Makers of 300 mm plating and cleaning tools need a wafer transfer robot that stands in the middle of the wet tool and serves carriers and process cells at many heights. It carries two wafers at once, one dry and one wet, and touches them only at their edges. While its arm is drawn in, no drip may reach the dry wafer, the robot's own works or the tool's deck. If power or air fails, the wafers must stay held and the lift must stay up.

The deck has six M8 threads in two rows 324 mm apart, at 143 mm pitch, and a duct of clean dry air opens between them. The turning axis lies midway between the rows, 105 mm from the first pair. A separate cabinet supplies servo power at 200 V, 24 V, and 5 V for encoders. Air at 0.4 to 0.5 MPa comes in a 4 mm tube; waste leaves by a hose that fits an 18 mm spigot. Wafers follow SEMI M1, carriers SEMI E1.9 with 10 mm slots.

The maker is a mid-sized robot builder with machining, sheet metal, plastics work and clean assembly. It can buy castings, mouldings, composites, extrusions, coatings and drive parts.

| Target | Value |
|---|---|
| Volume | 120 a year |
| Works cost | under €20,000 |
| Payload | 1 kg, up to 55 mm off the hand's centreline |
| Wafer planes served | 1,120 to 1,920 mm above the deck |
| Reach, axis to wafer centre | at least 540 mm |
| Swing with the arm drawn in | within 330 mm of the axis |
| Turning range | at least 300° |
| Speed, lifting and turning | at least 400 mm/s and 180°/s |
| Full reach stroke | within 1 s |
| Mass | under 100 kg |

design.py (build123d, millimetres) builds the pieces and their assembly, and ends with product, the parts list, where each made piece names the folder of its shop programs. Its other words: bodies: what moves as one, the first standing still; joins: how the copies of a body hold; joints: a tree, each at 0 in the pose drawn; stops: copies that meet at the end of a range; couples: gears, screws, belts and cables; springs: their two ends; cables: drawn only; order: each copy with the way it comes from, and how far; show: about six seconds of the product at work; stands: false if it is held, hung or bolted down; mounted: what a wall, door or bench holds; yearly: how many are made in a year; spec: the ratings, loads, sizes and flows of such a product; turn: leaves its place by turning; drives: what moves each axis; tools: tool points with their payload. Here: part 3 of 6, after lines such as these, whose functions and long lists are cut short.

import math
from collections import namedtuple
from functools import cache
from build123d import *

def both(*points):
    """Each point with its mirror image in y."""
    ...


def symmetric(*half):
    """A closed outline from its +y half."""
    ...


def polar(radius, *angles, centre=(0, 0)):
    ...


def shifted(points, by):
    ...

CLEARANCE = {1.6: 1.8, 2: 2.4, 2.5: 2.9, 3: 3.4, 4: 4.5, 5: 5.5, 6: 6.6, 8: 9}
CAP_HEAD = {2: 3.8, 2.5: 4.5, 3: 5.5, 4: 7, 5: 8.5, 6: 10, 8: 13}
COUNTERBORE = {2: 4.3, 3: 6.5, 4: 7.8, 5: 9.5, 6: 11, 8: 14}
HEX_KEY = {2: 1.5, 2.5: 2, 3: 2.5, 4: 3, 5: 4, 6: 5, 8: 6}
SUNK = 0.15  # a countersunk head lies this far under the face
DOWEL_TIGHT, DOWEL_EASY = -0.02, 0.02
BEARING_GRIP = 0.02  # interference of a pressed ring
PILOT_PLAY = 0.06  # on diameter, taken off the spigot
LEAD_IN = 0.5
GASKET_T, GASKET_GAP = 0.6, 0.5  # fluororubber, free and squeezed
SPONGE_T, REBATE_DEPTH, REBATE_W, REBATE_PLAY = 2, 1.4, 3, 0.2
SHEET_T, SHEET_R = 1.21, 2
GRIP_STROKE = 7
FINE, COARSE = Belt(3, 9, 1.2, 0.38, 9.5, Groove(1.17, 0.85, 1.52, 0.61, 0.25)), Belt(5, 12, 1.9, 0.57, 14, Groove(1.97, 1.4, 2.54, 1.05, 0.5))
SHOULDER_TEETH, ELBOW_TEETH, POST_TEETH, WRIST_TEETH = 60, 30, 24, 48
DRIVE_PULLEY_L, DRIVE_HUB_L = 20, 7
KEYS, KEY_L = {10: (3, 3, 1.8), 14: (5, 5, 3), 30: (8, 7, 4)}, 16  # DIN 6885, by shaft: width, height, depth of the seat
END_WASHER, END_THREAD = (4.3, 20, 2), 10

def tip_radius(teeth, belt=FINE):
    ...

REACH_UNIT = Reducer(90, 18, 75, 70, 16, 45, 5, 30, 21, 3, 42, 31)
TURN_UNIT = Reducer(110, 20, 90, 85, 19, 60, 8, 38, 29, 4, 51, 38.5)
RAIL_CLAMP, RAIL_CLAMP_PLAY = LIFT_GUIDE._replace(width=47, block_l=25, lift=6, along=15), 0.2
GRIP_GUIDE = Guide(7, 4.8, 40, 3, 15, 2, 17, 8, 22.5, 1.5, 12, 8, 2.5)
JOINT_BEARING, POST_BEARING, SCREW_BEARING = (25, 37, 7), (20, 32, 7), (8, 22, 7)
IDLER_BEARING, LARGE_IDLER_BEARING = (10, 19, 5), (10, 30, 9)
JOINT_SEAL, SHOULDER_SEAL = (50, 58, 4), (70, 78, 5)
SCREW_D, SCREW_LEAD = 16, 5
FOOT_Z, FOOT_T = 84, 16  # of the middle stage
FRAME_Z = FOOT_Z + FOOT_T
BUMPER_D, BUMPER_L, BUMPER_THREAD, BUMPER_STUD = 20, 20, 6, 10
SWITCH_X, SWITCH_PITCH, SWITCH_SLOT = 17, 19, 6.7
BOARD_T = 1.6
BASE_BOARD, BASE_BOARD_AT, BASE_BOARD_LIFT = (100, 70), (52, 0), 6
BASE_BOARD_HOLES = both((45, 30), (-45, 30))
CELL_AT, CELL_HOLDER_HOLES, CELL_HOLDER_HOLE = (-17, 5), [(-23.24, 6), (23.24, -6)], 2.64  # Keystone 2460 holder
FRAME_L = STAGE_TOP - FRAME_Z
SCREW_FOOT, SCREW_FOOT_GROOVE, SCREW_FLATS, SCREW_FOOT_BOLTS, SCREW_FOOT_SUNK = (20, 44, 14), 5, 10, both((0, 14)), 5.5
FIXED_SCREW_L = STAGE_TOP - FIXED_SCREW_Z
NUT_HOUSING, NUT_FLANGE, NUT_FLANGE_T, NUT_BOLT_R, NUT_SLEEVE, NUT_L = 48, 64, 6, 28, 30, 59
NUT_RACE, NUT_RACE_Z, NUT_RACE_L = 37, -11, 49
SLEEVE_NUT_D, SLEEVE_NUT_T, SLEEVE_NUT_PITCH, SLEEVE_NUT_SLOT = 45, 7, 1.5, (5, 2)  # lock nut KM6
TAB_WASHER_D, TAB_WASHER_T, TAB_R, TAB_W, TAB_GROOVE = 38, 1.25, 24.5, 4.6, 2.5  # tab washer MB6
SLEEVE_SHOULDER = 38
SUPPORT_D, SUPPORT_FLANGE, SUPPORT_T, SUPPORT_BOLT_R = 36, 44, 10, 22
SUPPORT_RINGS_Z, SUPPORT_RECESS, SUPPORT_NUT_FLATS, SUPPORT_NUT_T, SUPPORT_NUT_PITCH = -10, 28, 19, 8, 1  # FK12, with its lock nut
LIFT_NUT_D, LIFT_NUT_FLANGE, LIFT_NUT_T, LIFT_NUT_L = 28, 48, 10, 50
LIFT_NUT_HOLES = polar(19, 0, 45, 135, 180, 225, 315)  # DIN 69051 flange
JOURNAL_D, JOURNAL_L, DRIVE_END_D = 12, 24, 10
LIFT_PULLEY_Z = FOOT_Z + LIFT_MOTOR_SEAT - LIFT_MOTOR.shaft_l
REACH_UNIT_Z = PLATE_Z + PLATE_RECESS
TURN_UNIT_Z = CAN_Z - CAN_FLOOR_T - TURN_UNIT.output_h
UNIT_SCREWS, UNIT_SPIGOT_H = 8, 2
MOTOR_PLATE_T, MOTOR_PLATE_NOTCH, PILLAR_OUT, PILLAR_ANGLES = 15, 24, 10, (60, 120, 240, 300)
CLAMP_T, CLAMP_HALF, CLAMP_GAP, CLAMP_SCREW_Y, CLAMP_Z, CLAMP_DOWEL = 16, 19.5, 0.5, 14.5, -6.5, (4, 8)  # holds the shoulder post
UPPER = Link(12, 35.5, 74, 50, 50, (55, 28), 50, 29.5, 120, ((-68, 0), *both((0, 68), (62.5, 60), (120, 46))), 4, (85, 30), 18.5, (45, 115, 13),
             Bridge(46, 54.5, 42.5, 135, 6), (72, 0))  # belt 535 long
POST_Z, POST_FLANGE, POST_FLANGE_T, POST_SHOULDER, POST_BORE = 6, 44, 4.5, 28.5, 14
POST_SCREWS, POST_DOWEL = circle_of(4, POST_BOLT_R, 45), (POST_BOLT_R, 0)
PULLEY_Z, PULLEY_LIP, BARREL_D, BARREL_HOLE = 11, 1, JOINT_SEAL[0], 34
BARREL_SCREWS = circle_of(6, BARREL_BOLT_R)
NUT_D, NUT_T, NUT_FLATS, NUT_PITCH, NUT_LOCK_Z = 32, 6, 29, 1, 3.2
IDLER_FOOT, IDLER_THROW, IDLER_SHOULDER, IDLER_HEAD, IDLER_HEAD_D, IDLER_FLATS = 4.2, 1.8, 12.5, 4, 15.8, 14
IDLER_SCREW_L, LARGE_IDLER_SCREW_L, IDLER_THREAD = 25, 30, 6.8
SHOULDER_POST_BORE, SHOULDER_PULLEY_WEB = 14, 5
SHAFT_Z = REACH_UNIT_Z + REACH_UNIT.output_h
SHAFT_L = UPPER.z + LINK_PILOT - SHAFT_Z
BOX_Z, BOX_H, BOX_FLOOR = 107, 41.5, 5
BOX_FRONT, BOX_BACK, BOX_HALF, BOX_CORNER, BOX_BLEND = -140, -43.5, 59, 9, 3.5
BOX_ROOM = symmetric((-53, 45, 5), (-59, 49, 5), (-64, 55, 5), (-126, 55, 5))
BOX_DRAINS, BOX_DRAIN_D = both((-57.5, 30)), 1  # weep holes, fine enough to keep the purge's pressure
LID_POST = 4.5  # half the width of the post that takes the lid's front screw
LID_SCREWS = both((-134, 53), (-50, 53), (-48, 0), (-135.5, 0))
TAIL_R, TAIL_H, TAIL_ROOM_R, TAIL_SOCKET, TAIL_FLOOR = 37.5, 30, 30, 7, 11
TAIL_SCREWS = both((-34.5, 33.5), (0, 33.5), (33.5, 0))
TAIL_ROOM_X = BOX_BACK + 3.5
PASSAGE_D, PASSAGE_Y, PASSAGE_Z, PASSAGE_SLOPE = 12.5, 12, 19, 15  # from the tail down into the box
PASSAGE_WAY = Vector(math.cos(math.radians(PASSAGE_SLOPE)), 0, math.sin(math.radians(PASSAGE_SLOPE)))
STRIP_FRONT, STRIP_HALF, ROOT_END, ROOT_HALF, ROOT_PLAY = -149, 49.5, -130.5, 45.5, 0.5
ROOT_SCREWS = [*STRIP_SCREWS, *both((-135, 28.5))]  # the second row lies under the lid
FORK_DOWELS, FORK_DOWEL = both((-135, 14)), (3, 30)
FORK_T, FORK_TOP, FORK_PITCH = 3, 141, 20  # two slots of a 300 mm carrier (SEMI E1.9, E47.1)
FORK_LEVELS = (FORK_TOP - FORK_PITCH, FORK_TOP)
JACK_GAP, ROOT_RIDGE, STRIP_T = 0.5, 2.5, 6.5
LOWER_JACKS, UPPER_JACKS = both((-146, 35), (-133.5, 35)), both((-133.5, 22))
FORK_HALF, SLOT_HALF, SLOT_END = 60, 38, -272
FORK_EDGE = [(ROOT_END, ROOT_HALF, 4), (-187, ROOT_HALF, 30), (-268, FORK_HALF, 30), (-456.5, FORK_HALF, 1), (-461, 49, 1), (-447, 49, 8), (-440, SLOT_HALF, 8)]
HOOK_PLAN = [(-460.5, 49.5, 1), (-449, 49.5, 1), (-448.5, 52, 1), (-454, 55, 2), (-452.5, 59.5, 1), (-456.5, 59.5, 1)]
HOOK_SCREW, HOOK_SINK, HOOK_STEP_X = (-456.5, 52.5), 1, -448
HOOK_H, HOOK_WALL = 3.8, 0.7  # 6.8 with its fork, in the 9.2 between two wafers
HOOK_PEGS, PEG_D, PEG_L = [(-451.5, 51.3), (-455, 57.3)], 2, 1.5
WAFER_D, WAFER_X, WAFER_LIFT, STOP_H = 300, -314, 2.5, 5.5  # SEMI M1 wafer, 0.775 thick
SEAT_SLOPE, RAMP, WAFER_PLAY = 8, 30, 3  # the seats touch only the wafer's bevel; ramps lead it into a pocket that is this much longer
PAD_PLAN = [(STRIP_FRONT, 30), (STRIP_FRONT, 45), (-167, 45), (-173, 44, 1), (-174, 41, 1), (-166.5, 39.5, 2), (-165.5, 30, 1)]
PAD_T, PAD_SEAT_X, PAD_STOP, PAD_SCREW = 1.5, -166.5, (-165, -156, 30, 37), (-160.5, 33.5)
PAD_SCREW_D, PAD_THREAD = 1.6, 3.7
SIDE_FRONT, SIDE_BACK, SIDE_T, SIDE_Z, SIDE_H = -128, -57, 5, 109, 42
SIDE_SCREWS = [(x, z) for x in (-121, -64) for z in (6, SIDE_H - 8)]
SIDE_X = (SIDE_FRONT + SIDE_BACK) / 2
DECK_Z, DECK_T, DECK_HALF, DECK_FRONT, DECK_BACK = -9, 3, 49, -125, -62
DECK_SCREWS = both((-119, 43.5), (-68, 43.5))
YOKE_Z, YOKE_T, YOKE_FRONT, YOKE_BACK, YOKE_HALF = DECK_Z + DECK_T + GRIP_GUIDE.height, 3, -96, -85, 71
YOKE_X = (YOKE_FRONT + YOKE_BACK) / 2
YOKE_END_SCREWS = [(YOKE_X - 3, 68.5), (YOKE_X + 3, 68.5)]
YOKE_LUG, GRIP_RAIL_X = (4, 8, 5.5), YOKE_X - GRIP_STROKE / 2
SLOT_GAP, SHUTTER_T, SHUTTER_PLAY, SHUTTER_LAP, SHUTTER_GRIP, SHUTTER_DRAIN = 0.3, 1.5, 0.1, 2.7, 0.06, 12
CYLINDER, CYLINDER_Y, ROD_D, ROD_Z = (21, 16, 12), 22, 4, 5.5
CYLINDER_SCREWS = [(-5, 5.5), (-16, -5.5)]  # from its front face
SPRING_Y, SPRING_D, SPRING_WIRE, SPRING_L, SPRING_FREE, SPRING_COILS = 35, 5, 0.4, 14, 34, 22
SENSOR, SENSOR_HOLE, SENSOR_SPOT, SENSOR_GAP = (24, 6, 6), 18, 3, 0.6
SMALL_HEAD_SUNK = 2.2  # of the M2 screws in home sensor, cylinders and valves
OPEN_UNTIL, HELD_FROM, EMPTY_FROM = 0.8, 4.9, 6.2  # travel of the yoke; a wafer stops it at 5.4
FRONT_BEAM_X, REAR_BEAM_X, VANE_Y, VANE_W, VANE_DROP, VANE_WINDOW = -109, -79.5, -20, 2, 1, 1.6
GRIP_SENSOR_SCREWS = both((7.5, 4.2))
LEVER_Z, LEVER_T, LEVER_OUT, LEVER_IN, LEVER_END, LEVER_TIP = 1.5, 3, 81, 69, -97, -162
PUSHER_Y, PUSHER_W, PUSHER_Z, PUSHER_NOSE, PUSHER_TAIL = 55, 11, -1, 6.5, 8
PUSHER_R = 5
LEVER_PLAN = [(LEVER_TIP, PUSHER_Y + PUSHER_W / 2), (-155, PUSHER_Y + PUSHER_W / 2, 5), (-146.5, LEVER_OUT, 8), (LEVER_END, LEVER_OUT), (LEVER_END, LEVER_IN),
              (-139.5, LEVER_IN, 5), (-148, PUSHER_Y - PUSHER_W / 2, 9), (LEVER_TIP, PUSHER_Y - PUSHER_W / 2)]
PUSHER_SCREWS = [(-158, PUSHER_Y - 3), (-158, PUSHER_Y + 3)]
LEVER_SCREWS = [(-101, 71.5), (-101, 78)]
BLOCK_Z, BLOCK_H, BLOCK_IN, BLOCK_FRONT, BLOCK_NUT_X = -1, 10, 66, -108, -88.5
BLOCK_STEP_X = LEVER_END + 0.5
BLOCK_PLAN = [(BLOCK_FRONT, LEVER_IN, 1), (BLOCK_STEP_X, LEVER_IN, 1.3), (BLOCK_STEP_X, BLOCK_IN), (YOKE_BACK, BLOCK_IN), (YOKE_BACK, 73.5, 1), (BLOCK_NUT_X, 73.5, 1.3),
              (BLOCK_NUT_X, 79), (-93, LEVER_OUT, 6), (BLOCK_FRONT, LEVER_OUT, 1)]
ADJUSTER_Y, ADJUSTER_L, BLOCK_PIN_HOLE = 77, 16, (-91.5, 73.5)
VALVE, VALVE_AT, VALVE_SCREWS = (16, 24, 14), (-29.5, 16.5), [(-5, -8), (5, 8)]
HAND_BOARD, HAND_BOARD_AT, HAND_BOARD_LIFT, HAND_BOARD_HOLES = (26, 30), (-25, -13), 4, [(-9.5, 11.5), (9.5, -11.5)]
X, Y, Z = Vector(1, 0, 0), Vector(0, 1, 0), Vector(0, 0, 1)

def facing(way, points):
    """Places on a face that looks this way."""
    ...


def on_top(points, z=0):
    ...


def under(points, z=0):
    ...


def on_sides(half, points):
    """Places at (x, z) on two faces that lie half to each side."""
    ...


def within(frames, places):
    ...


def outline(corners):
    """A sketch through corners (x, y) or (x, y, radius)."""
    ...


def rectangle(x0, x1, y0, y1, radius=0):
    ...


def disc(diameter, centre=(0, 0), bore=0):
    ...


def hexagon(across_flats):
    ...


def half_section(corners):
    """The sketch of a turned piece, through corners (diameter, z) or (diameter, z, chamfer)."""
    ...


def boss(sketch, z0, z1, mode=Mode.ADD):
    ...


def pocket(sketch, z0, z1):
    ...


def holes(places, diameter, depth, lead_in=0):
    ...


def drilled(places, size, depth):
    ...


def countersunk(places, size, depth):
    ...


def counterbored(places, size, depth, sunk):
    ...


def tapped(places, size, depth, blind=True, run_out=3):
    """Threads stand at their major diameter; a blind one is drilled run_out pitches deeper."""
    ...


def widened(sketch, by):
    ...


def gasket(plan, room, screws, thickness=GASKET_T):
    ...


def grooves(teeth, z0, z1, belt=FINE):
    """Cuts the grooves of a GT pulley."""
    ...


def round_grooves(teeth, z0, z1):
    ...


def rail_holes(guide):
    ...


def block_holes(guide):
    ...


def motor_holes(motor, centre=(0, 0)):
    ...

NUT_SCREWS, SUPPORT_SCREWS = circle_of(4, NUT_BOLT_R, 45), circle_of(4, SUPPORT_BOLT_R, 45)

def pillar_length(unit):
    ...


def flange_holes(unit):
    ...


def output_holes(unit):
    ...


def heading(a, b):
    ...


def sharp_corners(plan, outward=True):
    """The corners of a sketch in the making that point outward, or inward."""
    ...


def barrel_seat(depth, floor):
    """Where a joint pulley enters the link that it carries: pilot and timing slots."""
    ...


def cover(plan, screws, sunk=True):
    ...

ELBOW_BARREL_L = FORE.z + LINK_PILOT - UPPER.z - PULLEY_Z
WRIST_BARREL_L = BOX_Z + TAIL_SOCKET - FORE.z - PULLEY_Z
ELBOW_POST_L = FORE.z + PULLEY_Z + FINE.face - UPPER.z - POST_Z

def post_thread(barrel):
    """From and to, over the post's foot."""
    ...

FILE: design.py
def joint_post(barrel, head):
    """A hollow post with flange, bearing seat and thread M25 x 1; head: its section above the thread."""
    seat, shoulder, top = JOINT_BEARING[0], PULLEY_Z + PULLEY_LIP - POST_Z, post_thread(barrel)[1]
    end = head[-1][1] if head else top
    with BuildPart() as post:
        revolve(half_section([(POST_BORE, 0, 2), (POST_FLANGE, 0, 0.3), (POST_FLANGE, POST_FLANGE_T), (POST_SHOULDER, POST_FLANGE_T), (POST_SHOULDER, shoulder),
                              (seat, shoulder), (seat, top, 0.7), *head, (POST_BORE, end, 1)]))
        tapped(under(POST_SCREWS), 4, POST_FLANGE_T, blind=False)
        holes(under([POST_DOWEL]), 3 + DOWEL_EASY, POST_FLANGE_T)
    return post.part


def make_elbow_post():
    """Its head is the small pulley that keeps the hand radial."""
    tips = 2 * tip_radius(POST_TEETH)
    with BuildPart() as post:
        add(joint_post(ELBOW_BARREL_L, [(tips, post_thread(ELBOW_BARREL_L)[1]), (tips, ELBOW_POST_L, 0.3)]))
        grooves(POST_TEETH, ELBOW_POST_L - FINE.face, ELBOW_POST_L)
    return post.part


def make_wrist_post():
    return joint_post(WRIST_BARREL_L, [])


def joint_pulley(length, teeth, belt):
    """Pulley, bearing housing and seal track in one."""
    tips, seat = 2 * tip_radius(teeth, belt), JOINT_BEARING[1]
    with BuildPart() as pulley:
        revolve(half_section([(BARREL_HOLE, 0), (tips, 0, 0.3), (tips, belt.face), (BARREL_D, belt.face), (BARREL_D, length, LEAD_IN), (seat, length, LEAD_IN),
                              (seat, PULLEY_LIP), (BARREL_HOLE, PULLEY_LIP)]))
        grooves(teeth, 0, belt.face, belt)
        tapped(on_top(BARREL_SCREWS, length), 3, 6)
    return pulley.part


def make_elbow_pulley():
    return joint_pulley(ELBOW_BARREL_L, ELBOW_TEETH, COARSE)


def make_wrist_pulley():
    return joint_pulley(WRIST_BARREL_L, WRIST_TEETH, FINE)


def bearing_spacer(barrel):
    outer, length = JOINT_BEARING[1] - 0.1, barrel - PULLEY_LIP - 2 * JOINT_BEARING[2]
    with BuildPart() as spacer:
        revolve(half_section([(BARREL_HOLE - 0.5, 0), (outer, 0, 0.3), (outer, length, 0.3), (BARREL_HOLE - 0.5, length)]))
    return spacer.part


def make_elbow_spacer():
    return bearing_spacer(ELBOW_BARREL_L)


def make_wrist_spacer():
    return bearing_spacer(WRIST_BARREL_L)


def make_preload_nut():
    """Set until the joint has no play, then locked by a set screw."""
    bore = JOINT_BEARING[0]
    with BuildPart() as nut:
        revolve(half_section([(bore, 0), (POST_SHOULDER, 0), (POST_SHOULDER, 0.5), (NUT_D, 0.5), (NUT_D, NUT_T, 0.3), (bore, NUT_T)]))
        for side in (1, -1):
            pocket(rectangle(-NUT_D, NUT_D, side * NUT_FLATS / 2, side * NUT_D), 2, NUT_T)
        tapped(facing(-X, [(-NUT_D / 2, 0, NUT_LOCK_Z)]), 3, (NUT_D - bore) / 2 + 0.5, blind=False)
    return nut.part


def idler_eccentric(bearing, screw_l):
    """Its head holds the bearings on. A ring spanner turns it from above, which moves the belt's path by about 1 each way, in the lift by 2; its screw then clamps it."""
    seat, neck, screw_seat = bearing[0], IDLER_FOOT + 2 * bearing[2], screw_l - IDLER_THREAD
    head, top = neck + 0.5, neck + IDLER_HEAD
    with BuildPart() as stud:
        revolve(half_section([(0, 0), (seat, 0, 0.3), (seat, neck), (IDLER_SHOULDER, neck), (IDLER_SHOULDER, head), (IDLER_HEAD_D, head), (IDLER_HEAD_D, top, 0.3), (0, top)]))
        with BuildSketch(mode=Mode.PRIVATE) as flats:
            Circle(IDLER_HEAD_D)
            add(hexagon(IDLER_FLATS), mode=Mode.SUBTRACT)
        pocket(flats.sketch, head, top)
        drilled(on_top([(IDLER_THROW, 0)], top), 4, top)
        if screw_seat < top - 0.1:
            holes(on_top([(IDLER_THROW, 0)], top), COUNTERBORE[4], top - screw_seat)
    return stud.part


def make_idler_eccentric():
    return idler_eccentric(IDLER_BEARING, IDLER_SCREW_L)


def make_large_idler_eccentric():
    return idler_eccentric(LARGE_IDLER_BEARING, LARGE_IDLER_SCREW_L)


def make_idler_spacer():
    bore = IDLER_BEARING[0] + PILOT_PLAY
    with BuildPart() as spacer:
        revolve(half_section([(bore, 0), (IDLER_SHOULDER, 0, 0.2), (IDLER_SHOULDER, IDLER_FOOT, 0.2), (bore, IDLER_FOOT)]))
    return spacer.part


def make_shoulder_shaft():
    outer, seat, pilot = SHOULDER_SEAL[0], POST_BEARING[1] - BEARING_GRIP, REACH_UNIT.spigot + PILOT_PLAY
    with BuildPart() as shaft:
        revolve(half_section([(pilot, 0, LEAD_IN), (outer, 0, LEAD_IN), (outer, SHAFT_L, LEAD_IN), (seat, SHAFT_L, LEAD_IN), (seat, SHAFT_L - POST_BEARING[2]),
                              (seat - 3, SHAFT_L - POST_BEARING[2]), (seat - 3, UNIT_SPIGOT_H + 0.5), (pilot, UNIT_SPIGOT_H + 0.5)]))
        drilled(on_top(output_holes(REACH_UNIT), SHAFT_L), 3, SHAFT_L)
    return shaft.part


SHOULDER_PULLEY_Z = UPPER.z + PULLEY_Z - 1
REACH_PLATE_Z = REACH_UNIT_Z - pillar_length(REACH_UNIT)
TURN_PLATE_Z = TURN_UNIT_Z - pillar_length(TURN_UNIT)


def make_shoulder_post():
    """Stands still in the turret and holds the shoulder pulley; origin on its flange."""
    stem, foot, seat = POST_BEARING[0], REACH_PLATE_Z - MOTOR_PLATE_T - SHOULDER_PULLEY_Z, SHAFT_Z + SHAFT_L - SHOULDER_PULLEY_Z
    with BuildPart() as post:
        revolve(half_section([(SHOULDER_POST_BORE, foot, 1), (stem, foot, LEAD_IN), (stem, seat), (stem + 3.5, seat), (stem + 3.5, -POST_FLANGE_T), (POST_FLANGE, -POST_FLANGE_T),
                              (POST_FLANGE, 0, 0.3), (stem, 0), (stem, SHOULDER_PULLEY_WEB, LEAD_IN), (SHOULDER_POST_BORE, SHOULDER_PULLEY_WEB, 1)]))
        holes(facing(-X, [(-stem / 2, 0, REACH_PLATE_Z + CLAMP_Z - SHOULDER_PULLEY_Z)]), CLAMP_DOWEL[0] + DOWEL_EASY, stem / 2)
        tapped(on_top(POST_SCREWS), 4, POST_FLANGE_T, blind=False)
        holes(on_top([POST_DOWEL]), 3 + DOWEL_TIGHT, POST_FLANGE_T)
    return post.part


def make_shoulder_pulley():
    tips, top, bore = 2 * tip_radius(SHOULDER_TEETH, COARSE), COARSE.face + 1, POST_BEARING[0] + 0.04
    with BuildPart() as pulley:
        revolve(half_section([(bore, 0, LEAD_IN), (tips + 4, 0), (tips + 4, 1), (tips, 1), (tips, top, 0.3), (tips - 12, top, 1), (tips - 12, SHOULDER_PULLEY_WEB), (bore, SHOULDER_PULLEY_WEB)]))
        grooves(SHOULDER_TEETH, 1, top, COARSE)
        countersunk(on_top(POST_SCREWS, SHOULDER_PULLEY_WEB), 4, SHOULDER_PULLEY_WEB)
        holes(on_top([POST_DOWEL], SHOULDER_PULLEY_WEB), 3 + DOWEL_EASY, SHOULDER_PULLEY_WEB)
    return pulley.part


# ======== Hand

LEDGE_H = FORK_LEVELS[0] - FORK_T - JACK_GAP - BOX_Z
STRIP_TOP = FORK_TOP + STRIP_T - BOX_Z
YOKE_SLOT = (YOKE_FRONT - GRIP_STROKE - 1, YOKE_BACK + 1)
ROOT_NOTCH = [(BOX_FRONT - ROOT_PLAY, LID_POST + ROOT_PLAY, 4.5), (ROOT_END, LID_POST + ROOT_PLAY, 3.5)]
ROOT_PLAN = symmetric(*ROOT_NOTCH, (ROOT_END, ROOT_HALF, 4), (BOX_FRONT - ROOT_PLAY, ROOT_HALF, 1.6), (BOX_FRONT - ROOT_PLAY, STRIP_HALF, 1), (STRIP_FRONT, STRIP_HALF, 3))
ROOT_POCKET = symmetric((BOX_FRONT, LID_POST, 4.4), (ROOT_END + ROOT_PLAY, LID_POST, 3.3), (ROOT_END + ROOT_PLAY, ROOT_HALF + ROOT_PLAY, 4.2), (STRIP_FRONT - 10, ROOT_HALF + ROOT_PLAY))


def lid_plan():
    return rectangle(BOX_FRONT, BOX_BACK, -BOX_HALF, BOX_HALF, BOX_CORNER)


def tail_plan(radius, front, corner):
    with BuildSketch() as plan:
        add(outline(symmetric((0, radius), (front, radius, corner) if corner else (front, radius))))
        Circle(radius)
    return plan.sketch


def tail_room():
    return tail_plan(TAIL_ROOM_R, TAIL_ROOM_X, 4.5)


def lid_rebate(less=0):
    """Round the hollow."""
    with BuildSketch() as plan:
        add(widened(outline(BOX_ROOM), REBATE_W - less))
        add(rectangle(YOKE_SLOT[0] - 6 + less, YOKE_SLOT[1] + 6 - less, -BOX_HALF, BOX_HALF))
    return plan.sketch

def make_wrist_box():
    """Gripper box and tail in one."""
    with BuildPart() as box:
        boss(lid_plan(), 0, BOX_H)
        for wing, height in ((tail_plan(TAIL_R, BOX_BACK, 0), TAIL_H), (rectangle(STRIP_FRONT, ROOT_END, -ROOT_HALF, ROOT_HALF, 3), LEDGE_H)):
            with BuildSketch(mode=Mode.PRIVATE) as plan:
                add([lid_plan(), wing])
                fillet(sharp_corners(plan, outward=False), BOX_BLEND)
            boss(plan.sketch, 0, height)
        pocket(outline(BOX_ROOM), BOX_FLOOR, BOX_H)
        pocket(lid_rebate(), BOX_H - REBATE_DEPTH, BOX_H)
        pocket(outline(ROOT_POCKET), LEDGE_H, BOX_H)
        pocket(rectangle(*YOKE_SLOT, -BOX_HALF, BOX_HALF), FORK_LEVELS[0] + YOKE_Z - 1 - BOX_Z, BOX_H)
        pocket(tail_room(), TAIL_FLOOR, TAIL_H)
        holes(facing(PASSAGE_WAY, [Vector(p) + PASSAGE_WAY * 2 for p in both((TAIL_ROOM_X, PASSAGE_Y, PASSAGE_Z))]), PASSAGE_D, 18)
        barrel_seat(TAIL_SOCKET, TAIL_FLOOR)
        tapped(on_top(LID_SCREWS, BOX_H), 3, 6.5)
        tapped(on_top(TAIL_SCREWS, TAIL_H), 3, 7)
        tapped(on_top([*ROOT_SCREWS, *LOWER_JACKS], LEDGE_H), 3, LEDGE_H, blind=False)
        holes(on_top(FORK_DOWELS, LEDGE_H), FORK_DOWEL[0] + DOWEL_TIGHT, LEDGE_H)
        holes(on_top(BOX_DRAINS, BOX_FLOOR), BOX_DRAIN_D, BOX_FLOOR)
        tapped(on_top(DECK_SCREWS, BOX_FLOOR), 3, BOX_FLOOR, blind=False)
        tapped(on_top([*shifted(VALVE_SCREWS, VALVE_AT), *shifted(HAND_BOARD_HOLES, HAND_BOARD_AT)], TAIL_FLOOR), 2, 5)
        tapped(on_sides(BOX_HALF, shifted(SIDE_SCREWS, (0, SIDE_Z - BOX_Z))), 3, BOX_HALF - BOX_ROOM[3][1] + 0.5, blind=False)
    return box.part


def make_lid():
    return cover(lid_plan(), LID_SCREWS)


def make_tail_cover():
    return cover(tail_plan(TAIL_R, BOX_BACK + 0.3, 2), TAIL_SCREWS, sunk=False)


def make_lid_gasket():
    return gasket(lid_rebate(REBATE_PLAY), outline(BOX_ROOM), [], SPONGE_T)


def make_tail_gasket():
    return gasket(tail_plan(TAIL_R, BOX_BACK + 0.3, 2), tail_room(), [(TAIL_SCREWS, 3)])


def make_root_strip():
    with BuildPart() as strip:
        boss(outline(ROOT_PLAN), 0, STRIP_T)
        countersunk(on_top(ROOT_SCREWS, STRIP_T), 3, STRIP_T)
        drilled(on_top(UPPER_JACKS, STRIP_T), 3, STRIP_T)
    return strip.part


def make_root_spacer():
    """Its foot and the ridge along its front are milled parallel."""
    high = FORK_PITCH - FORK_T
    with BuildPart() as spacer:
        boss(outline(ROOT_PLAN), 0, high)
        pocket(rectangle(STRIP_FRONT + ROOT_RIDGE, ROOT_END, -STRIP_HALF, STRIP_HALF), high - JACK_GAP, high)
        drilled(on_top(ROOT_SCREWS, high), 3, high)
        holes(on_top(FORK_DOWELS, high), FORK_DOWEL[0] + 0.1, high)
    return spacer.part


def make_fork():
    """Origin on its top; both faces are ground, flat within 0.05."""
    centre = SLOT_END - SLOT_HALF
    with BuildPart() as fork:
        boss(outline(symmetric(*ROOT_NOTCH, *FORK_EDGE, (centre, SLOT_HALF))), -FORK_T, 0)
        holes(on_top([(centre, 0)]), 2 * SLOT_HALF, FORK_T)
        pocket(rectangle(HOOK_STEP_X - 20, HOOK_STEP_X, -FORK_HALF, FORK_HALF), -HOOK_SINK, 0)
        countersunk(under(both(HOOK_SCREW, PAD_SCREW), -FORK_T), PAD_SCREW_D, FORK_T)
        drilled(on_top(ROOT_SCREWS), 3, FORK_T)
        tapped(on_top(UPPER_JACKS), 3, FORK_T, blind=False)
        holes(on_top(FORK_DOWELS), FORK_DOWEL[0] + DOWEL_EASY, FORK_T)
        holes(on_top(both(*HOOK_PEGS)), PEG_D + DOWEL_EASY, FORK_T)
    return fork.part


# Each slope is a cone about the wafer: its centre's x, and two points (radius, z) of its section
Slope = namedtuple("Slope", "x low high")
SEAT_RISE, RAMP_RUN = (math.tan(math.radians(angle)) for angle in (SEAT_SLOPE, RAMP))
HOOK_SEAT = Slope(WAFER_X, (WAFER_D / 2 - 7, WAFER_LIFT - 7 * SEAT_RISE), (WAFER_D / 2, WAFER_LIFT))
HOOK_RAMP = Slope(WAFER_X, (WAFER_D / 2, WAFER_LIFT + HOOK_WALL), (WAFER_D / 2 + (HOOK_H - WAFER_LIFT - HOOK_WALL) * RAMP_RUN, HOOK_H))
PAD_SEAT = Slope(WAFER_X, (WAFER_D / 2 - 5, WAFER_LIFT - 5 * SEAT_RISE), (WAFER_D / 2 + 5, WAFER_LIFT + 5 * SEAT_RISE))
PAD_RAMP = Slope(WAFER_X + WAFER_PLAY, *[(WAFER_D / 2 + (z - WAFER_LIFT - WAFER_PLAY * SEAT_RISE) * RAMP_RUN, z) for z in (PAD_T, STOP_H)])


def cut_slope(slope):
    """Takes away what lies over a slope, and inside it."""
    (low_r, low_z), (high_r, high_z) = slope.low, slope.high
    section = half_section([(0, low_z), (2 * low_r, low_z), (2 * high_r, high_z), (2 * high_r, STOP_H + 1), (0, STOP_H + 1)])
    revolve(Pos(slope.x, 0) * section, Axis((slope.x, 0, 0), Z), mode=Mode.SUBTRACT)


def make_left_hook():
    """The wafer slides down the ramp onto the seat and is pushed against the wall; two pegs place the hook on its fork."""
    with BuildPart() as hook:
        boss(outline(HOOK_PLAN), -HOOK_SINK, HOOK_H)
        cut_slope(HOOK_SEAT)
        cut_slope(HOOK_RAMP)
        for peg in HOOK_PEGS:
            boss(disc(PEG_D + DOWEL_TIGHT, peg), -HOOK_SINK - PEG_L, -HOOK_SINK)
        tapped(under([HOOK_SCREW], -HOOK_SINK), PAD_SCREW_D, HOOK_SINK + HOOK_H, blind=False)
    return hook.part


def make_left_pad():
    """Seat for the wafer's rear edge, and a ramp behind it; its back lies against the forks' root."""
    with BuildPart(mode=Mode.PRIVATE) as stop:
        boss(rectangle(*PAD_STOP, 1), PAD_T, STOP_H)
        cut_slope(PAD_RAMP)
    with BuildPart() as pad:
        boss(outline(PAD_PLAN), 0, STOP_H)
        cut_slope(PAD_SEAT)
        pocket(rectangle(PAD_SEAT_X, STRIP_FRONT, 0, FORK_HALF), PAD_T, STOP_H)
        add(stop.part)
        tapped(under([PAD_SCREW]), PAD_SCREW_D, PAD_THREAD)
    return pad.part


def mirrored(shape):
    with BuildPart() as other:
        add(shape)
        mirror(about=Plane.XZ, mode=Mode.REPLACE)
    return other.part


def make_right_hook():
    return mirrored(make_left_hook())


def make_right_pad():
    return mirrored(make_left_pad())


SIDE_SLOT = SIDE_X - YOKE_SLOT[0]  # half the length of the yokes' slots
SIDE_YOKES = [level + YOKE_Z + YOKE_T / 2 - SIDE_Z - SIDE_H / 2 for level in FORK_LEVELS]
SHUTTER_HALF, SHUTTER_FRONT, SHUTTER_BACK = YOKE_T / 2 + SLOT_GAP + SHUTTER_LAP, -SIDE_SLOT - SHUTTER_LAP, SIDE_SLOT + SHUTTER_LAP + GRIP_STROKE


def side_sheet(thickness, margin=0):
    """Closes a side of the box round the two yokes; origin at its middle, z out."""
    half, slot_half = (SIDE_BACK - SIDE_FRONT) / 2, YOKE_T / 2 + SLOT_GAP + margin
    with BuildPart() as sheet:
        boss(rectangle(-half, half, -SIDE_H / 2, SIDE_H / 2, 1.5), 0, thickness)
        for level in SIDE_YOKES:
            pocket(rectangle(-SIDE_SLOT - margin, SIDE_SLOT + margin, level - slot_half, level + slot_half, 1.3), 0, thickness)
        drilled(on_top(shifted(SIDE_SCREWS, (-SIDE_X, -SIDE_H / 2)), thickness), 3, thickness)
    return sheet.part


def make_side_gasket():
    """Also seals against the lid's edge"""
    return side_sheet(GASKET_T, SLOT_GAP)


def make_side_frame():
    """The shutters run in a chamber behind the side plate, which drains downward."""
    thick, half = SIDE_T - GASKET_GAP, SHUTTER_BACK + 1
    low, high = SIDE_YOKES[0] - SHUTTER_HALF - 3, SIDE_YOKES[1] + SHUTTER_HALF + 0.5
    right = [(half, high, 1.3), (half, low, 1.3), (SHUTTER_DRAIN / 2, low - 3), (SHUTTER_DRAIN / 2, -SIDE_H)]
    with BuildPart() as frame:
        add(side_sheet(thick))
        pocket(outline([*right, *[(-x, *rest) for x, *rest in reversed(right)]]), thick - SHUTTER_T - SHUTTER_PLAY, thick)
    return frame.part


def make_side_plate():
    return side_sheet(SHEET_T)


def make_shutter():
    """Sits tight on a yoke's end and laps the slots of frame and plate all round, over the whole stroke.
    Water does not wet PTFE, and the purge blows outward through its play"""
    grip = SHUTTER_GRIP / 2
    with BuildPart() as shutter:
        boss(rectangle(SHUTTER_FRONT, SHUTTER_BACK, -SHUTTER_HALF, SHUTTER_HALF, 1), 0, SHUTTER_T)
        pocket(rectangle(YOKE_FRONT - SIDE_X + grip, YOKE_BACK - SIDE_X - grip, grip - YOKE_T / 2, YOKE_T / 2 - grip, 0.6), 0, SHUTTER_T)  # its corners bite on the yoke's edges
    return shutter.part


# ======== Gripper

CYLINDER_AT = (YOKE_FRONT - GRIP_STROKE, CYLINDER_Y)
SPRING_Z, DECK_H = YOKE_Z + YOKE_T / 2, BOX_Z + BOX_H - 0.5 - FORK_TOP - DECK_Z
GRIP_SENSORS = [Pos(FRONT_BEAM_X, VANE_Y) * Rot(0, 0, 180), Pos(REAR_BEAM_X, VANE_Y)]


def grip_deck(height, screw_holes):
    """Carries one gripper's guide, cylinder, sensors and springs."""
    with BuildPart() as deck:
        boss(rectangle(DECK_FRONT, DECK_BACK, -DECK_HALF, DECK_HALF, 5), 0, height)
        pocket(rectangle(DECK_FRONT - 10, DECK_BACK + 10, -SPRING_Y + 4.5, SPRING_Y - 4.5), DECK_T, height)
        pocket(rectangle(DECK_FRONT + 12, YOKE_BACK, -DECK_HALF, DECK_HALF), DECK_T, height)
        for y in (SPRING_Y, -SPRING_Y):
            pocket(rectangle(YOKE_BACK - 5, YOKE_BACK + SPRING_L, y - SPRING_D / 2 - 0.3, y + SPRING_D / 2 + 0.3, 1.3), SPRING_Z - DECK_Z - SPRING_D / 2 - 0.1, height)
        screw_holes(on_top(DECK_SCREWS, height), 3, height)
        rail = [(GRIP_RAIL_X + x, 0) for x in rail_holes(GRIP_GUIDE)]
        tapped(on_top([*rail, *shifted(CYLINDER_SCREWS, CYLINDER_AT)], DECK_T), 2, DECK_T, blind=False)
        tapped(within(GRIP_SENSORS, on_top(GRIP_SENSOR_SCREWS, DECK_T)), 2, DECK_T, blind=False)
    return deck.part


def make_lower_grip_deck():
    """Its corners carry the upper one."""
    with BuildPart() as deck:
        add(grip_deck(FORK_PITCH, drilled))
        pocket(rectangle(YOKE_BACK - 5, DECK_BACK + 10, -SPRING_Y - 4.5, SPRING_Y + 4.5), DECK_H, FORK_PITCH)
    return deck.part


def make_grip_deck():
    """The upper one: the lid closes its springs' channels, and two pads under it close those of the lower one."""
    with BuildPart() as deck:
        add(grip_deck(DECK_H, countersunk))
        for y in (SPRING_Y, -SPRING_Y):
            boss(rectangle(YOKE_BACK, YOKE_BACK + SPRING_L, y - SPRING_D / 2, y + SPRING_D / 2, 1), DECK_H + 0.2 - FORK_PITCH, 0)
    return deck.part


def make_yoke():
    """Crosses the box on the guide; only its two ends show."""
    thick, wide, deep = YOKE_LUG
    with BuildPart() as yoke:
        with BuildSketch():
            add(rectangle(YOKE_FRONT, YOKE_BACK, -YOKE_HALF, YOKE_HALF, 1.5))
            add(rectangle(YOKE_FRONT - 2, YOKE_BACK + 2, -11, 11, 1.5))
            for y in (SPRING_Y, -SPRING_Y):  # tongues in the springs
                add(rectangle(YOKE_X, YOKE_BACK + 4, y - 1.2, y + 1.2, 0.8))
        extrude(amount=YOKE_T)
        sides = (VANE_Y - VANE_W / 2, VANE_Y + VANE_W / 2)  # vanes for the sensors
        boss(rectangle(FRONT_BEAM_X + HELD_FROM, REAR_BEAM_X + GRIP_STROKE + 1.5, *sides), -VANE_DROP, YOKE_T)
        pocket(rectangle(REAR_BEAM_X + OPEN_UNTIL, REAR_BEAM_X + EMPTY_FROM, *sides), -VANE_DROP, VANE_WINDOW)
        boss(rectangle(YOKE_FRONT, YOKE_FRONT + thick, CYLINDER_Y - wide / 2, CYLINDER_Y + wide / 2), -deep, 0)
        drilled(facing(-X, [(YOKE_FRONT, CYLINDER_Y, ROD_Z - GRIP_GUIDE.height)]), 2, thick)
        countersunk(on_top(shifted(block_holes(GRIP_GUIDE), (YOKE_X, 0)), YOKE_T), 2, YOKE_T)
        tapped(on_top(both(*YOKE_END_SCREWS), YOKE_T), 2, YOKE_T, blind=False)
    return yoke.part


def make_lever():
    """Turned over, it serves the other side."""
    with BuildPart() as lever:
        extrude(outline(LEVER_PLAN), amount=LEVER_T / 2, both=True)
        tapped(on_top(PUSHER_SCREWS, LEVER_T / 2), 2, LEVER_T, blind=False)
        tapped(on_top(LEVER_SCREWS, LEVER_T / 2), 2.5, LEVER_T, blind=False)
    return lever.part


def make_pusher():
    half, step = PUSHER_W / 2, LEVER_Z - PUSHER_Z
    with BuildPart() as pusher:
        boss(outline(symmetric((LEVER_TIP + PUSHER_TAIL, half, 1), (LEVER_TIP - PUSHER_NOSE, half, PUSHER_R))), 0, step + LEVER_T)
        pocket(rectangle(LEVER_TIP, LEVER_TIP + PUSHER_TAIL, -half, half), step, step + LEVER_T)
        drilled(on_top(shifted(PUSHER_SCREWS, (0, -PUSHER_Y)), step), 2, step)
    return pusher.part


def make_left_lever_block():
    """Joins lever to yoke; slots and adjuster set the lever against the wafer. The lower levers are set first, with the key through the upper blocks' slots."""
    with BuildPart() as block:
        boss(outline(BLOCK_PLAN), 0, BLOCK_H)
        pocket(rectangle(BLOCK_FRONT, BLOCK_STEP_X, BLOCK_IN, LEVER_OUT), 0, LEVER_Z + LEVER_T - BLOCK_Z)
        pocket(rectangle(YOKE_FRONT - 0.8, YOKE_BACK + 5, BLOCK_IN - 5, YOKE_HALF + 0.1, 1.3), YOKE_Z - BLOCK_Z, BLOCK_H)
        with BuildSketch(), Locations(*shifted(LEVER_SCREWS, (-1, 0))):
            SlotCenterToCenter(2, CLEARANCE[2.5])
        extrude(amount=BLOCK_H, mode=Mode.SUBTRACT)
        drilled(under(YOKE_END_SCREWS), 2, YOKE_Z - BLOCK_Z)
        drilled(on_top([BLOCK_PIN_HOLE], BLOCK_H), 2, BLOCK_H)
        tapped(facing(X, [(BLOCK_NUT_X, ADJUSTER_Y, LEVER_Z + LEVER_T / 2 - BLOCK_Z)]), 2, BLOCK_NUT_X - LEVER_END, blind=False)
    return block.part


def make_right_lever_block():
    return mirrored(make_left_lever_block())


def make_grip_spring():
    with BuildPart() as spring:
        boss(disc(SPRING_D, bore=SPRING_D - 2 * SPRING_WIRE), 0, SPRING_L)
    return spring.part


# ======== Boards

def board(size, screws, hole):
    with BuildPart() as plate:
        boss(rectangle(-size[0] / 2, size[0] / 2, -size[1] / 2, size[1] / 2), 0, BOARD_T)
        holes(on_top(screws, BOARD_T), hole, BOARD_T)
    return plate.part


def make_interface_board():
    with BuildPart() as plate:
        add(board(BASE_BOARD, BASE_BOARD_HOLES, 3.2))
        holes(on_top(shifted(CELL_HOLDER_HOLES, CELL_AT), BOARD_T), CELL_HOLDER_HOLE, BOARD_T)
    return plate.part


def make_hand_board():
    return board(HAND_BOARD, HAND_BOARD_HOLES, 2.2)


# ======== Bought parts

def shank(size, length):
    return [(size, -length + 0.12 * size), (0.76 * size, -length), (0, -length)]


@cache
def cap_screw(size, length):
    with BuildPart() as screw:
        revolve(half_section([(0, size), (CAP_HEAD[size], size, size / 10), (CAP_HEAD[size], 0), (size, 0), *shank(size, length)]))
        pocket(hexagon(HEX_KEY[size]), 0.45 * size, size)
    return screw.part


@cache
def button_screw(size, length):
    head, high = 1.9 * size, 0.55 * size
    with BuildPart() as screw:
        revolve(half_section([(0, high), (0.8 * size, high), (0.9 * head, 0.4 * high), (head, 0.15 * high), (head, 0), (size, 0), *shank(size, length)]))
        pocket(hexagon(HEX_KEY[size] - 0.5), 0.35 * high, high)
    return screw.part


@cache
def sunk_screw(size, length):
    """Origin on the face of the work."""
    with BuildPart() as screw:
        revolve(half_section([(0, -SUNK), (2 * size, -SUNK), (size, -SUNK - size / 2), *shank(size, length + SUNK)]))
        with BuildSketch(Plane.XY.offset(-SUNK)):
            Rectangle(size, size / 4)
            Rectangle(size / 4, size)
        extrude(amount=-0.4 * size, mode=Mode.SUBTRACT)
    return screw.part


@cache
def hex_screw(size, length):
    with BuildPart() as screw:
        revolve(half_section([(0, 0), (size, 0), *shank(size, length)]))
        boss(hexagon(CAP_HEAD[size]), 0, 2 * size / 3)
    return screw.part


@cache
def set_screw(size, length):
    with BuildPart() as screw:
        revolve(half_section([(0, 0), (size, 0), *shank(size, length)]))
        pocket(hexagon(size / 2), -size / 2, 0)
    return screw.part


def nut(size, across_flats, height):
    with BuildPart() as part:
        boss(hexagon(across_flats), 0, height)
        pocket(disc(size), 0, height)
    return part.part


def bush(bore, outer, length):
    """Washers and spacers."""
    with BuildPart() as part:
        boss(disc(outer, bore=bore), 0, length)
    return part.part


def race(bore, outer, width):
    """Lip seals and bearing rings, their edges broken."""
    with BuildPart() as ring:
        revolve(half_section([(bore, 0, 0.3), (outer, 0, 0.3), (outer, width, 0.3), (bore, width, 0.3)]))
    return ring.part


def dowel(diameter, length):
    with BuildPart() as pin:
        revolve(half_section([(0, 0), (diameter, 0, diameter / 10), (diameter, length, diameter / 10), (0, length)]))
    return pin.part


def inner_ring(bearing):
    bore, outer, width = bearing
    return race(bore, bore + 0.32 * (outer - bore), width)


def outer_ring(bearing):
    """With balls and shields."""
    bore, outer, width = bearing
    track = outer - 0.3 * (outer - bore)
    balls = bore + 0.32 * (outer - bore) + 0.1
    with BuildPart() as ring:
        revolve(half_section([(track, 0), (outer, 0, 0.3), (outer, width, 0.3), (track, width), (track, width - 0.3), (balls, width - 0.3), (balls, 0.3), (track, 0.3)]))
    return ring.part


def pillar(length):
    """Hexagon spacer M4, its stud up."""
    with BuildPart() as part:
        boss(hexagon(7), -length, 0)
        boss(disc(4), 0, 6)
        holes(under([(0, 0)], -length), 4, 8)
    return part.part


def bumper():
    with BuildPart() as part:
        revolve(half_section([(0, BUMPER_L), (BUMPER_D, BUMPER_L, 1), (BUMPER_D, 0), (BUMPER_THREAD, 0), *shank(BUMPER_THREAD, BUMPER_STUD)]))
    return part.part


def shaft_flat(diameter, z0, z1):
    pocket(rectangle(-diameter, diameter, diameter / 2 - 0.5, diameter), z0, z1)


def key(shaft):
    """In its seat, toward -y; the middle of its length on z = 0."""
    wide, high, deep = KEYS[shaft]
    with BuildPart(mode=Mode.PRIVATE) as part:
        with BuildSketch(Plane.XZ.offset(shaft / 2 - deep)):
            SlotOverall(KEY_L, wide, rotation=90)
        extrude(amount=high)
    return part.part


def key_seat(shaft, pulley_z):
    add(Pos(0, 0, pulley_z + DRIVE_PULLEY_L / 2) * key(shaft), mode=Mode.SUBTRACT)


def stator(motor):
    """Flange on z = 0, the encoder and its sockets at the far end."""
    half, neck = motor.square / 2, motor.square / 2 - motor.screw * 2.9
    with BuildPart() as case:
        boss(rectangle(-half, half, -half, half, 3), -motor.flange, 0)
        boss(outline(symmetric((half, neck), (neck + 3, neck + 3), (neck, half), (-neck, half), (-neck - 3, neck + 3), (-half, neck))), -motor.length, -motor.flange)
        boss(disc(motor.pilot), 0, 2.5)
        boss(rectangle(-neck, neck, -half - 10, -half), -motor.length + 4, -motor.length + 34)
        pocket(disc(motor.shaft + 0.1), -0.7 * motor.length - 0.1, 2.5)
        pocket(disc(half + 1), -0.6 * motor.length - 1, -2 * motor.flange + 1)
        drilled(on_top(motor_holes(motor)), motor.screw, motor.flange)
    return case.part


def rotor(motor, keyed=False):
    with BuildPart() as shaft:
        boss(disc(motor.shaft), -0.7 * motor.length, motor.shaft_l)
        boss(disc(motor.square / 2), -0.6 * motor.length, -2 * motor.flange)
        shaft_flat(motor.shaft, motor.shaft_l - DRIVE_PULLEY_L, motor.shaft_l)
        if keyed:
            key_seat(motor.shaft, motor.shaft_l - DRIVE_PULLEY_L)
            holes(on_top([(0, 0)], motor.shaft_l), 4, END_THREAD)
    return shaft.part


def unit_housing(unit):
    """Flexspline, outer ring of the crossed-roller bearing and seals; its mounting face on z = 0."""
    low, bore, cap = -unit.flange_h - unit.cover_h, unit.shaft + 0.2, 0.6 * unit.flange
    with BuildPart() as housing:
        revolve(half_section([(bore, low), (cap, low), (cap, -unit.flange_h), (unit.flange, -unit.flange_h), (unit.flange, 0), (unit.pilot, 0), (unit.pilot, 4),
                              (unit.output + 0.1, 4), (unit.output + 0.1, -8), (bore, -8)]))
        drilled(on_top(flange_holes(unit)), unit.screw, unit.flange_h)
    return housing.part


def unit_output(unit):
    """Circular spline and inner ring."""
    top = unit.output_h + UNIT_SPIGOT_H
    with BuildPart() as output:
        revolve(half_section([(unit.shaft + 0.2, -7.9), (unit.output, -7.9), (unit.output, unit.output_h), (unit.spigot, unit.output_h), (unit.spigot, top), (unit.shaft + 0.2, top)]))
        holes(on_top(output_holes(unit), unit.output_h), unit.screw, 10)
    return output.part


def unit_input(unit):
    """Hollow shaft with the wave generator."""
    end = 1 - pillar_length(unit)
    with BuildPart() as shaft:
        boss(disc(unit.shaft, bore=unit.hollow), end, unit.output_h)
        shaft_flat(unit.shaft, end, end + DRIVE_PULLEY_L)
    return shaft.part


def drive_pulley(bore, teeth, flanged, keyed):
    """Hub down, with a set screw toward +y."""
    tips, low, high = 2 * tip_radius(teeth), DRIVE_HUB_L + flanged, DRIVE_PULLEY_L - flanged
    with BuildPart() as pulley:
        boss(disc(tips), low, high)
        round_grooves(teeth, low, high)
        if flanged:
            boss(disc(tips + 4), DRIVE_HUB_L, low)
            boss(disc(tips + 4), high, DRIVE_PULLEY_L)
        boss(disc(bore + 12), 0, DRIVE_HUB_L)
        pocket(disc(bore), 0, DRIVE_PULLEY_L)
        holes(facing(Y, [(0, bore / 2 + 6, DRIVE_HUB_L / 2)]), 4, 7)
        if keyed:
            wide, tall, deep = KEYS[bore]
            pocket(rectangle(-wide / 2, wide / 2, deep - tall - 0.2 - bore / 2, 0), 0, DRIVE_PULLEY_L)
    return pulley.part


def belt_line(wheels, grow):
    """The loop round wheels (x, y, radius), anticlockwise; a negative radius is an idler on its back."""
    pairs = list(zip(wheels, wheels[1:] + wheels[:1]))
    normals = [heading(a, b) - math.degrees(math.acos((a[2] - b[2]) / math.dist(a[:2], b[:2]))) for a, b in pairs]
    with BuildSketch() as plan:
        with BuildLine():
            for k, (a, b) in enumerate(pairs):
                wrap = (normals[k] - normals[k - 1]) % 360 - 360 * (a[2] < 0)
                arc = polar(a[2] + grow, normals[k] - wrap, normals[k] - wrap / 2, normals[k], centre=a)
                ThreePointArc(*arc)
                Line(arc[2], polar(b[2] + grow, normals[k], centre=b)[0])
        make_face()
    return plan.sketch


def belt(wheels, kind=FINE):
    """Its teeth, which lie in the grooves, are not drawn"""
    with BuildPart() as band:
        boss(belt_line(wheels, kind.back), 0, kind.width)
        pocket(belt_line(wheels, 0), 0, kind.width)
    return band.part


def idler_wheel(at, bearing=IDLER_BEARING, kind=FINE):
    return (*at, -bearing[1] / 2 - kind.back)


def two_wheels(root_teeth, centres, tip_teeth, kind=FINE):
    return [(0, 0, tip_radius(root_teeth, kind)), (centres, 0, tip_radius(tip_teeth, kind))]


def rail_section(guide, play):
    half, waist, top = guide.rail_w / 2 + play, guide.rail_w * 0.4 + play, guide.rail_h
    right = [(half, 0), (half, 0.5 * top - play), (waist, 0.6 * top), (waist, 0.7 * top), (half, 0.8 * top - play), (half, top + play)]
    return Plane.YZ * outline([*right, *[(-y, z) for y, z in reversed(right)]])


def rail_seat(guide):
    return guide.rail_h - guide.screw * 1.2


def rail(guide):
    """Along x, its foot on z = 0."""
    with BuildPart() as part:
        extrude(rail_section(guide, 0), amount=guide.length / 2, both=True)
        counterbored(on_top([(x, 0) for x in rail_holes(guide)], guide.rail_h), guide.screw, guide.rail_h, guide.rail_h - rail_seat(guide))
    return part.part


def guide_block(guide):
    with BuildPart() as block:
        boss(rectangle(-guide.block_l / 2, guide.block_l / 2, -guide.width / 2, guide.width / 2), guide.lift, guide.height)
        extrude(rail_section(guide, 0.02), amount=guide.block_l, both=True, mode=Mode.SUBTRACT)
        holes(on_top(block_holes(guide), guide.height), guide.screw, guide.depth)
    return block.part


def rail_clamp():
    """Drawn open; a hexagon key in its side closes it on the rail, which then holds the stage at any height. Its jaws are not drawn"""
    guide = RAIL_CLAMP
    with BuildPart() as clamp:
        boss(rectangle(-guide.block_l / 2, guide.block_l / 2, -guide.width / 2, guide.width / 2), guide.lift, guide.height)
        extrude(rail_section(guide, RAIL_CLAMP_PLAY), amount=guide.block_l, both=True, mode=Mode.SUBTRACT)
        extrude(Plane((0, guide.width / 2, guide.rail_h), z_dir=Y) * hexagon(HEX_KEY[5]), amount=-4, mode=Mode.SUBTRACT)
        holes(on_top(block_holes(guide), guide.height), guide.screw, guide.depth)
    return clamp.part


def fixed_screw():
    """Stands in its foot and is bolted to the top plate; the ball track is not drawn"""
    with BuildPart() as screw:
        revolve(half_section([(0, 0), (SCREW_D, 0, LEAD_IN), (SCREW_D, FIXED_SCREW_L, LEAD_IN), (0, FIXED_SCREW_L)]))
        for side in (1, -1):
            pocket(rectangle(-SCREW_D, SCREW_D, side * SCREW_FLATS / 2, side * SCREW_D), 0, SCREW_FOOT_GROOVE + 1)
        holes(on_top([(0, 0)], FIXED_SCREW_L), 6, 16)
    return screw.part


DRIVE_END = LIFT_PULLEY_Z - FRAME_Z  # the pulleys' lower face, from the top of the foot
SLEEVE_END, JOURNAL_END = DRIVE_END - TAB_WASHER_T - SLEEVE_NUT_T - 1, DRIVE_END + DRIVE_PULLEY_L


def rotary_nut_housing():
    with BuildPart() as housing:
        boss(disc(NUT_HOUSING), -FOOT_T, NUT_L - FOOT_T)
        boss(disc(NUT_FLANGE), 0, NUT_FLANGE_T)
        pocket(disc(NUT_SLEEVE + 3), -FOOT_T, NUT_L)
        pocket(disc(NUT_RACE + 0.1), NUT_RACE_Z - 0.05, NUT_RACE_Z + NUT_RACE_L + 0.05)
        drilled(on_top(NUT_SCREWS, NUT_FLANGE_T), 4, NUT_FLANGE_T)
    return housing.part


def rotary_nut():
    """Its collar carries the inner rings, and on them the middle stage; the lock nut draws the pulley against the shoulder under it."""
    with BuildPart() as sleeve:
        boss(disc(NUT_SLEEVE, bore=SCREW_D + 0.1), SLEEVE_END, NUT_L - FOOT_T)
        boss(disc(NUT_SLEEVE + 2.5, bore=SCREW_D + 0.1), JOURNAL_END, NUT_RACE_Z)
        boss(disc(SLEEVE_SHOULDER, bore=SCREW_D + 0.1), JOURNAL_END, -FOOT_T - 0.5)
        pocket(rectangle(NUT_SLEEVE / 2 - TAB_GROOVE, NUT_SLEEVE, -SLEEVE_NUT_SLOT[0] / 2, SLEEVE_NUT_SLOT[0] / 2), SLEEVE_END, DRIVE_END + 1)
        shaft_flat(NUT_SLEEVE, DRIVE_END + 1, DRIVE_END + DRIVE_PULLEY_L)
        key_seat(NUT_SLEEVE, DRIVE_END)
    return sleeve.part


def sleeve_nut():
    wide, deep = SLEEVE_NUT_SLOT
    with BuildPart() as part:
        with BuildSketch():
            add(disc(SLEEVE_NUT_D, bore=NUT_SLEEVE))
            with PolarLocations(SLEEVE_NUT_D / 2, 4):
                Rectangle(2 * deep, wide, mode=Mode.SUBTRACT)
        extrude(amount=SLEEVE_NUT_T)
    return part.part


def tab_washer():
    """Its inner tab lies in the sleeve's groove; once the nut is tight, an outer one is bent down into its slot."""
    slot = SLEEVE_NUT_D / 2 - SLEEVE_NUT_SLOT[1] + 0.1
    with BuildPart() as washer:
        with BuildSketch():
            add(disc(TAB_WASHER_D, bore=NUT_SLEEVE + 0.1))
            add(rectangle(NUT_SLEEVE / 2 - TAB_GROOVE + 0.1, slot + TAB_WASHER_T, -TAB_W / 2, TAB_W / 2))
            with PolarLocations(TAB_R - 3.5, 12, 360 / 13, 12 * 360 / 13):
                Rectangle(7, TAB_W)
        extrude(amount=TAB_WASHER_T)
        boss(rectangle(slot, slot + TAB_WASHER_T, -TAB_W / 2, TAB_W / 2), -3, 0)
    return washer.part

def turning_screw():
    """Left-handed; its lower end is machined for an FK12 unit, with thread M12 x 1. The ball track is not drawn"""
    neck, top = SUPPORT_RINGS_Z + JOURNAL_L, FRAME_L + SCREW_BEARING[2]
    with BuildPart() as screw:
        revolve(half_section([(0, DRIVE_END), (DRIVE_END_D, DRIVE_END, LEAD_IN), (DRIVE_END_D, JOURNAL_END), (JOURNAL_D, JOURNAL_END), (JOURNAL_D, neck), (SCREW_D, neck),
                              (SCREW_D, FRAME_L - 2), (SCREW_BEARING[0] + 3, FRAME_L - 2), (SCREW_BEARING[0] + 3, FRAME_L), (SCREW_BEARING[0], FRAME_L), (SCREW_BEARING[0], top, LEAD_IN), (0, top)]))
        shaft_flat(DRIVE_END_D, DRIVE_END, JOURNAL_END - 1)
        key_seat(DRIVE_END_D, DRIVE_END)
        holes(under([(0, 0)], DRIVE_END), 4, END_THREAD)
    return screw.part


def lift_nut():
    """The top of its flange on z = 0."""
    with BuildPart() as part:
        with BuildSketch():
            Circle(LIFT_NUT_FLANGE / 2)
            Rectangle(LIFT_NUT_FLANGE, LIFT_NUT_FLANGE - 8, mode=Mode.INTERSECT)
        extrude(amount=-LIFT_NUT_T)
        boss(disc(LIFT_NUT_D), -LIFT_NUT_L, 0)
        pocket(disc(SCREW_D + 0.1), -LIFT_NUT_L, 0)
        drilled(on_top(LIFT_NUT_HOLES), 5, LIFT_NUT_T)
    return part.part


def support_housing():
    half = SUPPORT_FLANGE / 2
    with BuildPart() as housing:
        boss(rectangle(-half, half, -half, half, 4), 0, SUPPORT_T)
        boss(disc(SUPPORT_D), -FOOT_T, 0)
        pocket(disc(20.1), -FOOT_T, SUPPORT_T)
        pocket(disc(SUPPORT_RECESS), -FOOT_T, SUPPORT_RINGS_Z + 1)
        drilled(on_top(SUPPORT_SCREWS, SUPPORT_T), 4, SUPPORT_T)
    return housing.part


def photo_switch():
    """On a face that looks to +y; its fork opens to -x."""
    with BuildPart() as switch:
        boss(rectangle(-4, 4, 0, 3), -SWITCH_PITCH / 2 - 3.5, SWITCH_PITCH / 2 + 3.5)
        boss(rectangle(-19, 4, 0, 2 * SWITCH_SLOT), -3.5, 3.5)
        pocket(rectangle(-19, -10, SWITCH_SLOT - 2.5, SWITCH_SLOT + 2.5), -3.5, 3.5)
        drilled(facing(Y, [(0, 3, side * SWITCH_PITCH / 2) for side in (1, -1)]), 3, 3)
    return switch.part


def flat_sensor():
    """Senses upward, near its end at x = 0."""
    with BuildPart() as sensor:
        boss(rectangle(0, SENSOR[0], -SENSOR[1] / 2, SENSOR[1] / 2), 0, SENSOR[2])
        counterbored(on_top([(SENSOR_HOLE, 0)], SENSOR[2]), 2, SENSOR[2], SMALL_HEAD_SUNK)
    return sensor.part
